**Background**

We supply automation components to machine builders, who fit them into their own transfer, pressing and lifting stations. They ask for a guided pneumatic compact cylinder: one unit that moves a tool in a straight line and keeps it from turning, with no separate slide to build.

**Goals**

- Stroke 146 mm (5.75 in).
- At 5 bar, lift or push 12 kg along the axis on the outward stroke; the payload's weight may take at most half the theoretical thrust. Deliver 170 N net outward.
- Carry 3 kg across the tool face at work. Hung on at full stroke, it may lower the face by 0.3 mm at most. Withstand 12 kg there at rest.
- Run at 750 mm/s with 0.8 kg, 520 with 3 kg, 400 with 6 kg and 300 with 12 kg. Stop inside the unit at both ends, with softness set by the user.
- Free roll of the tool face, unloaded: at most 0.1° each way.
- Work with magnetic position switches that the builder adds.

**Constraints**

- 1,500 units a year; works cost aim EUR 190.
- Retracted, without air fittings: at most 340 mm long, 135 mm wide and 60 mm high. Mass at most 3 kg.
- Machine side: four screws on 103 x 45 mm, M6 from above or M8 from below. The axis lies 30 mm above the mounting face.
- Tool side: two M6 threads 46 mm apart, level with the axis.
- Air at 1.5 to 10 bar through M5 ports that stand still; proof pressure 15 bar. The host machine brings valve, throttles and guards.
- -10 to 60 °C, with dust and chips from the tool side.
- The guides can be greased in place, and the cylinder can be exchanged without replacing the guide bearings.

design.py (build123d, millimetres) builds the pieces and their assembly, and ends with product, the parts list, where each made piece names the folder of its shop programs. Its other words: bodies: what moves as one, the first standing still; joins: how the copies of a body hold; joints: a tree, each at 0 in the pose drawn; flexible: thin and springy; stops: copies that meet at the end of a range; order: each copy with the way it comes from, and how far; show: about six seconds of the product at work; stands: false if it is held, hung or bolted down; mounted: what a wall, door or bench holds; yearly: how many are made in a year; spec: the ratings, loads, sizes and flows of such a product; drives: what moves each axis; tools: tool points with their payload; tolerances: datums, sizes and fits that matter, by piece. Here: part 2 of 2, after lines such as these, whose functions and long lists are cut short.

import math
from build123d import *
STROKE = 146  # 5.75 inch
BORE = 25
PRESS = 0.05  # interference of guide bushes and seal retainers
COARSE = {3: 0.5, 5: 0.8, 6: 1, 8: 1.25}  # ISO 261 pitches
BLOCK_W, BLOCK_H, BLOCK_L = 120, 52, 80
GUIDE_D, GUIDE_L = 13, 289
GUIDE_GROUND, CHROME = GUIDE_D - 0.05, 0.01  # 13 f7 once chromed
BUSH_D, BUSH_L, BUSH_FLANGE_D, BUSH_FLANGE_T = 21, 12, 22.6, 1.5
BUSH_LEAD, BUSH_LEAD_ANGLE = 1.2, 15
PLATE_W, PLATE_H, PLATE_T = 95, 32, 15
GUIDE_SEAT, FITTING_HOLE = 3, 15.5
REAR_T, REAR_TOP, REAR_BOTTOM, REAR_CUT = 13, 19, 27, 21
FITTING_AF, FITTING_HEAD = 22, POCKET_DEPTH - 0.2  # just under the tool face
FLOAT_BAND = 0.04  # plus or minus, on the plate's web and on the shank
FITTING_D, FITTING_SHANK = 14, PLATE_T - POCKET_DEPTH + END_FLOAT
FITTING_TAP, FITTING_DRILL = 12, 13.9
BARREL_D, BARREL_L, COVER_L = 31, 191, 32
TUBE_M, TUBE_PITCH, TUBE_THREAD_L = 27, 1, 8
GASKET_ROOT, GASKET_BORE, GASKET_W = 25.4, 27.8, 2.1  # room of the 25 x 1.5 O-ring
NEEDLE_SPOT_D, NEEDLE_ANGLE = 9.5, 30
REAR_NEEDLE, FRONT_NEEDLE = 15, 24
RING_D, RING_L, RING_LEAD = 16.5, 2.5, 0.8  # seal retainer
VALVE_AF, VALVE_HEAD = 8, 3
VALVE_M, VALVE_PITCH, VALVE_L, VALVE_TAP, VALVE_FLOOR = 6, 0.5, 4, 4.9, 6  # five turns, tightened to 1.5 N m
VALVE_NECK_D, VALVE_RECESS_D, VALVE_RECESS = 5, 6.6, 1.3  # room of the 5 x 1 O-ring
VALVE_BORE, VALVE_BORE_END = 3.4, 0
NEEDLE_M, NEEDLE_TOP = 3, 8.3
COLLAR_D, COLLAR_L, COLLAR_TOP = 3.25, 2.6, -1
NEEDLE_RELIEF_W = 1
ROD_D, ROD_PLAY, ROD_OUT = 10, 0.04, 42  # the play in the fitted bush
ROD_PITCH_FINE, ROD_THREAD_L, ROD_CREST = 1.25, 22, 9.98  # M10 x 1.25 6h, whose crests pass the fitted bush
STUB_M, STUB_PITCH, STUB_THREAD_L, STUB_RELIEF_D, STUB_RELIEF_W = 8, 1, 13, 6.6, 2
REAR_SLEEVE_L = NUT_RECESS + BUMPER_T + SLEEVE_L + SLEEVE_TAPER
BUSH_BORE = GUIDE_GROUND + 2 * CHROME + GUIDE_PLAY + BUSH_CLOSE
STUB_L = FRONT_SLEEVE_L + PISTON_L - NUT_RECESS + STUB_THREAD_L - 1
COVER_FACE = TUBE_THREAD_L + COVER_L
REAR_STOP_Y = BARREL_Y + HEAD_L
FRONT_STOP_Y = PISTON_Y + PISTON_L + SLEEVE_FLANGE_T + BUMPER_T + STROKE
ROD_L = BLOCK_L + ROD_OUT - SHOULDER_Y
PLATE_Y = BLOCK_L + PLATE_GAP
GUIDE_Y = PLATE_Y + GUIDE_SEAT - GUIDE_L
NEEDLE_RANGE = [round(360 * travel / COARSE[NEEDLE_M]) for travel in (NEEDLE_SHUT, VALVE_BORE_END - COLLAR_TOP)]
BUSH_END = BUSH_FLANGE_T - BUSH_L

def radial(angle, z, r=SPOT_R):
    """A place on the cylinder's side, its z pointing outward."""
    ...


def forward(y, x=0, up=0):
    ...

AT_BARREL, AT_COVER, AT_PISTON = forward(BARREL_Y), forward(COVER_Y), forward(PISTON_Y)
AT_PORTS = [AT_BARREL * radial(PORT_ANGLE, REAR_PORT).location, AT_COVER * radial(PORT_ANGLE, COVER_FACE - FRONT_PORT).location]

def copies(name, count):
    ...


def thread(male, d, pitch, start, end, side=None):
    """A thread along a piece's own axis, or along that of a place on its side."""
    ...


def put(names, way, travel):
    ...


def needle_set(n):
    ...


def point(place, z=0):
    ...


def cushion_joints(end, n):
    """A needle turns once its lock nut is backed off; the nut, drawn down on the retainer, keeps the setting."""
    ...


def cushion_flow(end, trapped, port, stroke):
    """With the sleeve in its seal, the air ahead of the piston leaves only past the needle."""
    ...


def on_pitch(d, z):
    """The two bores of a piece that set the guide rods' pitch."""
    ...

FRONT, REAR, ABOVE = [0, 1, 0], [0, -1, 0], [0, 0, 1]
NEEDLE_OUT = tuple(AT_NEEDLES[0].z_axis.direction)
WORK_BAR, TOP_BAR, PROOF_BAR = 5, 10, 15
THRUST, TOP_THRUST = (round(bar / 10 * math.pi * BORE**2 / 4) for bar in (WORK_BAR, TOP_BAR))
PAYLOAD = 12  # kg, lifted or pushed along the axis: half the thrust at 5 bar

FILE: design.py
OVERHUNG = 3  # kg of it that may hang across the tool face at work: 25 N of friction and 0.2 of sag at full stroke
TOP_SPEED, SLIDE_MASS, CUSHION_JOULES = 750, 1.3, 0.6  # mm/s, kg; the host's throttles are set to the speed that the load allows
SPEED_BY_LOAD = [{"payload_kg": kg, "speed": min(TOP_SPEED, 10 * int(100 * math.sqrt(2 * CUSHION_JOULES / (kg + SLIDE_MASS))))} for kg in (0.8, OVERHUNG, PAYLOAD / 2, PAYLOAD)]
TOOL_POINT = point(forward(PLATE_Y + PLATE_T))
NICKEL, HARD_ANODISED, WIPER = "#c6c0ad nickel-plated steel", "#adab94 anodised aluminium", "metal-cased rod wiper 13 x 22 x 5.5, NBR"

product = {
    "name": "Guided pneumatic cylinder, bore 25, stroke 146",
    "yearly": 1500,
    "pieces": {
        "Guide block": {"folder": "guide_block", "material": "aluminium 6063-T6", "finish": "#d6d3c8 anodised aluminium"},
        "Guide bush": {"folder": "guide_bush", "material": "phosphor bronze", "finish": "bronze"},
        "Felt": {"folder": "felt", "material": "felt", "finish": "#8a6a30 felt"},
        "Felt holder": {"folder": "felt_holder", "material": "stainless steel 304", "finish": "stainless steel"},
        "Flange": {"folder": "flange", "material": "mild steel S235", "finish": NICKEL},
        "Bracket": {"folder": "bracket", "material": "stainless steel 304", "finish": "stainless steel"},
        "Barrel": {"folder": "barrel", "material": "aluminium 6061-T6", "finish": HARD_ANODISED,
                   "threads": [thread(False, TUBE_M, TUBE_PITCH, BARREL_L - GASKET_W, BARREL_L - TUBE_THREAD_L),
                               thread(False, VALVE_M, VALVE_PITCH, -VALVE_RECESS, -VALVE_TAP, radial(NEEDLE_ANGLE, REAR_NEEDLE))]},
        "Rod cover": {"folder": "rod_cover", "material": "aluminium 6061-T6", "finish": HARD_ANODISED,
                      "threads": [thread(True, TUBE_M, TUBE_PITCH, 0, TUBE_THREAD_L - GASKET_W),
                                  thread(False, VALVE_M, VALVE_PITCH, -VALVE_RECESS, -VALVE_TAP, radial(NEEDLE_ANGLE, COVER_FACE - FRONT_NEEDLE))]},
        "Seal retainer": {"folder": "seal_retainer", "material": "free-cutting steel 11SMnPb30", "finish": "zinc steel"},
        "Needle retainer": {"folder": "needle_retainer", "material": "free-cutting steel 11SMnPb30", "finish": NICKEL,
                            "threads": [thread(True, VALVE_M, VALVE_PITCH, -VALVE_L, -VALVE_RECESS), thread(False, NEEDLE_M, COARSE[NEEDLE_M], VALVE_BORE_END, VALVE_HEAD)]},
        "Cushion needle": {"folder": "cushion_needle", "material": "free-cutting steel 11SMnPb30", "finish": NICKEL,
                           "threads": [thread(True, NEEDLE_M, COARSE[NEEDLE_M], NEEDLE_TOP, COLLAR_TOP + NEEDLE_RELIEF_W)]},
        "Piston rod": {"folder": "piston_rod", "material": "stainless steel 303, cold-drawn", "finish": "stainless steel",  # certified yield of at least 350 MPa
                       "threads": [thread(True, ROD_D, ROD_PITCH_FINE, ROD_L, ROD_L - ROD_THREAD_L), thread(True, STUB_M, STUB_PITCH, -STUB_L, STUB_THREAD_L - STUB_L)]},
        "Piston": {"folder": "piston", "material": "aluminium 6061-T6", "finish": "aluminium"},
        "Front cushion sleeve": {"folder": "front_cushion_sleeve", "material": "aluminium 7075-T6", "finish": "anodised aluminium"},
        "Rear cushion sleeve": {"folder": "rear_cushion_sleeve", "material": "aluminium 6061-T6", "finish": "anodised aluminium",
                                "threads": [thread(False, STUB_M, STUB_PITCH, 0, REAR_SLEEVE_L)]},
        "Bumper": {"folder": "bumper", "material": "TPU", "finish": "#c9a84a rubber"},
        "Front plate": {"folder": "front_plate", "material": "mild steel S235", "finish": NICKEL},
        "Rod end fitting": {"folder": "rod_end_fitting", "material": "free-cutting steel 11SMnPb30", "finish": NICKEL,
                            "threads": [thread(False, ROD_D, ROD_PITCH_FINE, -FITTING_SHANK, FITTING_TAP - FITTING_SHANK)]},
        "Guide rod": {"folder": "guide_rod", "material": "steel C45", "finish": "chrome"},
        "Rear plate": {"folder": "rear_plate", "material": "cast iron", "finish": "#b9b5a0 paint"},
        "Circlip": {"bought": "bore circlip DIN 472 23 x 1.2, groove 24.1 x 1.3", "material": "spring steel", "finish": "nickel steel", "grams": 1.3, "flexible": True},
        "Dowel": {"bought": "hardened dowel pin 4 m6 x 10, steel, ISO 8734", "material": "hardened steel, 60 HRC", "finish": "ground steel", "grams": 0.99},
        "Grease nipple": {"bought": "flush drive-in grease nipple DIN 3405, 6 mm", "material": "brass", "finish": "brass", "grams": 1.2},
        "Wiper case": {"bought": WIPER, "material": "steel", "finish": "#8a6848 plated steel", "grams": 2.9},
        "Wiper lip": {"bought": WIPER, "material": "rubber NBR", "finish": "black rubber", "grams": 1.4},
        "Flange screw": {"bought": "ISO4762 M6x20", "finish": NICKEL},
        "Cylinder screw": {"bought": "ISO4762 M5x16", "finish": NICKEL},
        "Bracket screw": {"bought": "ISO4762 M6x10", "finish": NICKEL},
        "Guide rod bolt": {"bought": "ISO4762 M6x16", "finish": NICKEL},
        "Clamp screw": {"bought": "ISO4762 M5x20", "finish": NICKEL},
        "Lock nut": {"bought": "ISO4032 M3", "finish": NICKEL},
        "Rod nut": {"bought": "ISO4035 M10x1.25", "finish": NICKEL},
        "Flat washer": {"bought": "ISO7089 M10", "finish": NICKEL},
        "Spring washer": {"bought": "spring lock washer M10, DIN 127 B, 10.2 x 18.1 x 2.2", "material": "zinc steel", "finish": "zinc steel", "grams": 2.7},
        "Tube gasket": {"bought": "ORING 25x1.5", "material": "rubber NBR"},
        "Piston gasket": {"bought": "ORING 8x1", "material": "rubber NBR"},
        "Retainer gasket": {"bought": "ORING 5x1", "material": "rubber NBR"},
        "Needle seal": {"bought": "ORING 2x0.8", "material": "rubber NBR"},
        "Rod bush": {"bought": "sintered bronze bush 10 x 13 x 10", "material": "sintered bronze SINT-A50, oil-soaked", "finish": "bronze", "grams": 3.6},
        "Rod seal": {"bought": "pneumatic U-cup rod seal with dust lip 10 x 14 x 2.8 / 4, NBR, 16 bar", "material": "rubber NBR", "finish": "black rubber", "grams": 0.25},
        "Piston seal": {"bought": "pneumatic piston seal 25 x 19.6 x 2.1, NBR, 16 bar", "material": "rubber NBR", "finish": "black rubber", "grams": 0.4},
        "Cushion seal": {"bought": "floating cushion seal 11.5 x 15.3 x 2.6, urethane", "material": "TPU", "finish": "#c9a84a rubber", "grams": 0.2},
        "Wear ring": {"bought": "split piston wear ring 25 x 22.6 x 3.2, acetal", "material": "acetal (POM)", "finish": "white plastic", "grams": 0.4, "flexible": True},
        "Magnet ring": {"bought": "bonded ferrite ring magnet 22 x 16 x 3, magnetised along", "material": "bonded ferrite", "finish": "dark grey plastic", "grams": 2},
    },
    # The cushion seals float 0.4 as check valves; they are drawn seated and counted with the frame
    # Piston rod and front plate move as one body, without the float of their coupling
    "bodies": {
        "frame": ["Guide block-1"],
        "slide": ["Piston rod-1", "Piston-1", "Piston seal-1", "Wear ring-1", "Magnet ring-1", "Piston gasket-1", "Front cushion sleeve-1", "Rear cushion sleeve-1",
                  *copies("Bumper", 2), "Front plate-1", "Rod end fitting-1", "Flat washer-1", "Spring washer-1", "Rod nut-1", *copies("Guide rod", 2), *copies("Guide rod bolt", 2),
                  "Rear plate-1", *copies("Clamp screw", 2)],
        "rear needle": ["Cushion needle-1", "Needle seal-1"],
        "front needle": ["Cushion needle-2", "Needle seal-2"],
        "rear lock nut": ["Lock nut-1"],
        "front lock nut": ["Lock nut-2"],
    },
    "joins": [
        *[[name, "Guide block-1", "press"] for name in copies("Guide bush", 4) + copies("Grease nipple", 2) + copies("Dowel", 2)],
        *[[name, "Flange-1", "press"] for name in copies("Wiper case", 2)],
        *[[name, "Guide block-1", "snap"] for name in copies("Circlip", 4)],
        ["Rod bush-1", "Rod cover-1", "press"],
        ["Seal retainer-1", "Barrel-1", "press"],
        ["Seal retainer-2", "Rod cover-1", "press"],
        *[["Rear plate-1", name, "clamp"] for name in copies("Guide rod", 2)],
    ],
    "joints": [
        {"name": "stroke", "type": "slide", "on": "frame", "moves": "slide", "at": point(AT_PISTON), "axis": FRONT, "range": [0, STROKE]},
        *cushion_joints("rear", 1),
        *cushion_joints("front", 2),
    ],
    "stops": [
        {"joint": "stroke", "at": 0, "between": ["Bumper-1", "Barrel-1"]},
        {"joint": "stroke", "at": STROKE, "between": ["Bumper-2", "Rod cover-1"]},
        {"joint": "rear cushion", "at": NEEDLE_RANGE[0], "between": ["Cushion needle-1", "Barrel-1"]},
        {"joint": "rear cushion", "at": NEEDLE_RANGE[1], "between": ["Cushion needle-1", "Needle retainer-1"]},
        {"joint": "front cushion", "at": NEEDLE_RANGE[0], "between": ["Cushion needle-2", "Rod cover-1"]},
        {"joint": "front cushion", "at": NEEDLE_RANGE[1], "between": ["Cushion needle-2", "Needle retainer-2"]},
    ],
    # Supply: air at 1.5 to 10 bar from the host's 5/2 valve, to the rear port to extend and the front port to retract;
    # the host's dump valve is the stop. The unit has no electric parts, and the hoses end at its two M5 ports.
    # Only seal friction holds the slide without air. The plates close to 17 and 8 mm of the screw heads: the host guards both gaps.
    # The ratings are those of the outward stroke; inward the rod leaves 84% of them
    "drives": [{"joint": "stroke", "by": ["Barrel-1", "Piston-1"], "rated": THRUST, "peak": TOP_THRUST, "speed": TOP_SPEED, "brake": False}],
    # Top speed and full payload are separate limits: the cushions allow 750 mm/s with 0.8 kg and 300 mm/s with 12 kg
    "tools": [{"on": "Front plate-1", "at": TOOL_POINT, "payload_kg": PAYLOAD}],
    "order": [
        {"group": "piston", "steps": [
            {"put": ["Piston-1"]}, put("Piston seal-1", FRONT, 10), put("Wear ring-1", REAR, 8), put(["Magnet ring-1", "Piston gasket-1"], FRONT, 6)]},
        {"group": "piston and rod", "steps": [
            {"put": ["Piston rod-1"]}, put("Front cushion sleeve-1", REAR, 40), put("@piston", REAR, 25),
            put("Rear cushion sleeve-1", REAR, 15),  # 4 N m, with thread lock
            put("Bumper-1", REAR, 16), put("Bumper-2", FRONT, 235)]},
        {"group": "cover", "steps": [
            {"put": ["Rod cover-1"]}, put("Rod bush-1", REAR, 40), put("Rod seal-1", FRONT, 10), put("Cushion seal-2", REAR, 10), put("Seal retainer-2", REAR, 6),
            put("Tube gasket-1", REAR, 12)]},
        needle_set(1),
        needle_set(2),
        {"group": "cylinder", "steps": [
            {"put": ["Barrel-1"]}, put("Cushion seal-1", FRONT, 180), put("Seal retainer-1", FRONT, 180), put("@piston and rod", FRONT, 190),
            put("@cover", FRONT, 90),  # the one with the barrel's number, with thread lock: at 20 N m the flats of both line up again, within 2 degrees
            put("@needle set 1", NEEDLE_OUT, 12), put("@needle set 2", NEEDLE_OUT, 12)]},
        {"group": "drive", "steps": [
            {"put": ["Flange-1"]}, put(["Wiper case-1", "Wiper lip-1"], FRONT, 10), put(["Wiper case-2", "Wiper lip-2"], FRONT, 10), put("@cylinder", REAR, 50),
            put(copies("Cylinder screw", 4), FRONT, 35),
            put("Rod nut-1", FRONT, 25),  # run on to a depth stop from the rod's tip, which sets the tool face
            put("Spring washer-1", FRONT, 20), put("Flat washer-1", FRONT, 15)]},
        {"group": "tool plate", "steps": [{"put": ["Front plate-1"]}, put("Rod end fitting-1", FRONT, 20)]},
        {"put": ["Guide block-1"]},
        *[put(copies(name, 4)[first:first + 2], way, 25) for first, way in ((0, REAR), (2, FRONT)) for name in ("Guide bush", "Felt", "Felt holder", "Circlip")],  # felts soaked in oil
        put(copies("Grease nipple", 2), ABOVE, 12),
        put(copies("Dowel", 2), FRONT, 12),  # pressed until the punch stops on the block
        put("@drive", FRONT, 230),
        put(copies("Flange screw", 4), FRONT, 35),
        put("Bracket-1", ABOVE, 20),
        put("Bracket-2", REAR, 150),
        put(copies("Bracket screw", 4), REAR, 15),
        put("@tool plate", FRONT, 20),  # the plate is the fitting's spanner: it is spun on until the shank stops on the washer, while a fork holds nut and rod
        put(copies("Guide rod", 2), REAR, 300),  # greased; from behind, so that they open the wipers' lips outward
        put("Rear plate-1", REAR, 20),
        put("Clamp screw-1", [-1, 0, 0], 28),
        put("Clamp screw-2", [1, 0, 0], 28),
        put(copies("Guide rod bolt", 2), FRONT, 30),  # last, retracted and with thread lock: the rods take their pitch from the bushes
    ],
    "show": [
        {"move": {"stroke": STROKE}, "seconds": 1.4},
        {"move": {"stroke": STROKE}, "seconds": 0.4},
        {"move": {"stroke": 0}, "seconds": 1.4},
        {"move": {"stroke": 0}, "seconds": 0.4},
        {"move": {"stroke": STROKE}, "seconds": 0.9},
        {"move": {"stroke": STROKE}, "seconds": 0.4},
        {"move": {"stroke": 0}, "seconds": 0.9},
    ],
    "tolerances": {
        "Guide block": {"features": on_pitch(BUSH_D, BLOCK_L / 4)},
        "Front plate": {"features": [*on_pitch(GUIDE_D, GUIDE_SEAT / 2), {"at": [0, FITTING_AF / 2, 0], "place": FLOAT_BAND}]},
        "Rod end fitting": {"features": [{"at": [0, (FITTING_D + ROD_D) / 4, -FITTING_SHANK], "place": FLOAT_BAND}]},
        "Rear plate": {"features": on_pitch(GUIDE_D, REAR_T / 2)},
        "Guide bush": {"features": [*[{"at": [BUSH_BORE / 2, 0, z], "size": "H7", "ra": 0.8} for z in (0, BUSH_END + BUSH_LEAD)],
                                    {"at": [(BUSH_D + PRESS) / 2, 0, BUSH_END / 2], "size": "js7"}]},
        "Seal retainer": {"features": [{"at": [(RING_D + PRESS) / 2, 0, (RING_L - RING_LEAD) / 2], "size": "h7", "ra": 0.8}]},
        "Guide rod": {"features": [{"at": [GUIDE_GROUND / 2, 0, GUIDE_L / 2], "size": "js6", "ra": 0.4}]},
        "Barrel": {"features": [{"at": [BORE / 2, 0, BARREL_L / 2], "size": "H8", "ra": 0.3}]},
        "Piston rod": {"features": [{"at": [(ROD_D - ROD_PLAY) / 2, 0, ROD_L / 2], "size": "js6", "ra": 0.2}]},
    },
    "stands": False,
    "mounted": ["Guide block-1"],
    "spec": {
        "size": [PLATE_Y + PLATE_T - GUIDE_Y, BLOCK_W, BLOCK_H],
        "grams": 2300,
        "celsius": [-10, 60],
        "mates": [["Barrel-1", "M5"], ["Rod cover-1", "M5"], ["Guide block-1", "M8"], ["Front plate-1", "M6"]],
        "work": [{"drive": "stroke", "by": "fluid", "out": "stroke", "travel": STROKE, "newtons": 170, "rated": THRUST}],
        "payload_kg": {"along the axis": PAYLOAD, "across it, at work": OVERHUNG},
        "cushion_joules": CUSHION_JOULES,
        "speed_by_load": SPEED_BY_LOAD,
        "loads": [{"in": "Barrel-1", "bar": PROOF_BAR}, {"joint": "stroke", "newtons": TOP_THRUST},
                  {"on": "Front plate-1", "newtons": round(9.81 * PAYLOAD), "way": REAR, "at": TOOL_POINT},
                  {"on": "Front plate-1", "newtons": round(9.81 * PAYLOAD), "way": [0, 0, -1], "at": TOOL_POINT}],
        "flows": [
            {"of": "air", "bar": TOP_BAR, "in": point(AT_PORTS[0], -2), "out": point(AT_PISTON, STROKE / 4), "open": {"stroke": STROKE / 2}, "bore": 4},
            {"of": "air", "bar": TOP_BAR, "in": point(AT_PORTS[1], -2), "out": point(AT_COVER * Pos(0, (BORE + ROD_D) / 4, 0), -STROKE / 8), "open": {"stroke": STROKE / 2}, "bore": 4},
            cushion_flow("rear", forward(REAR_STOP_Y + RING_L / 2), AT_PORTS[0], RING_L),
            cushion_flow("front", forward(FRONT_STOP_Y - RING_L / 2), AT_PORTS[1], STROKE - RING_L),
        ],
    },
}
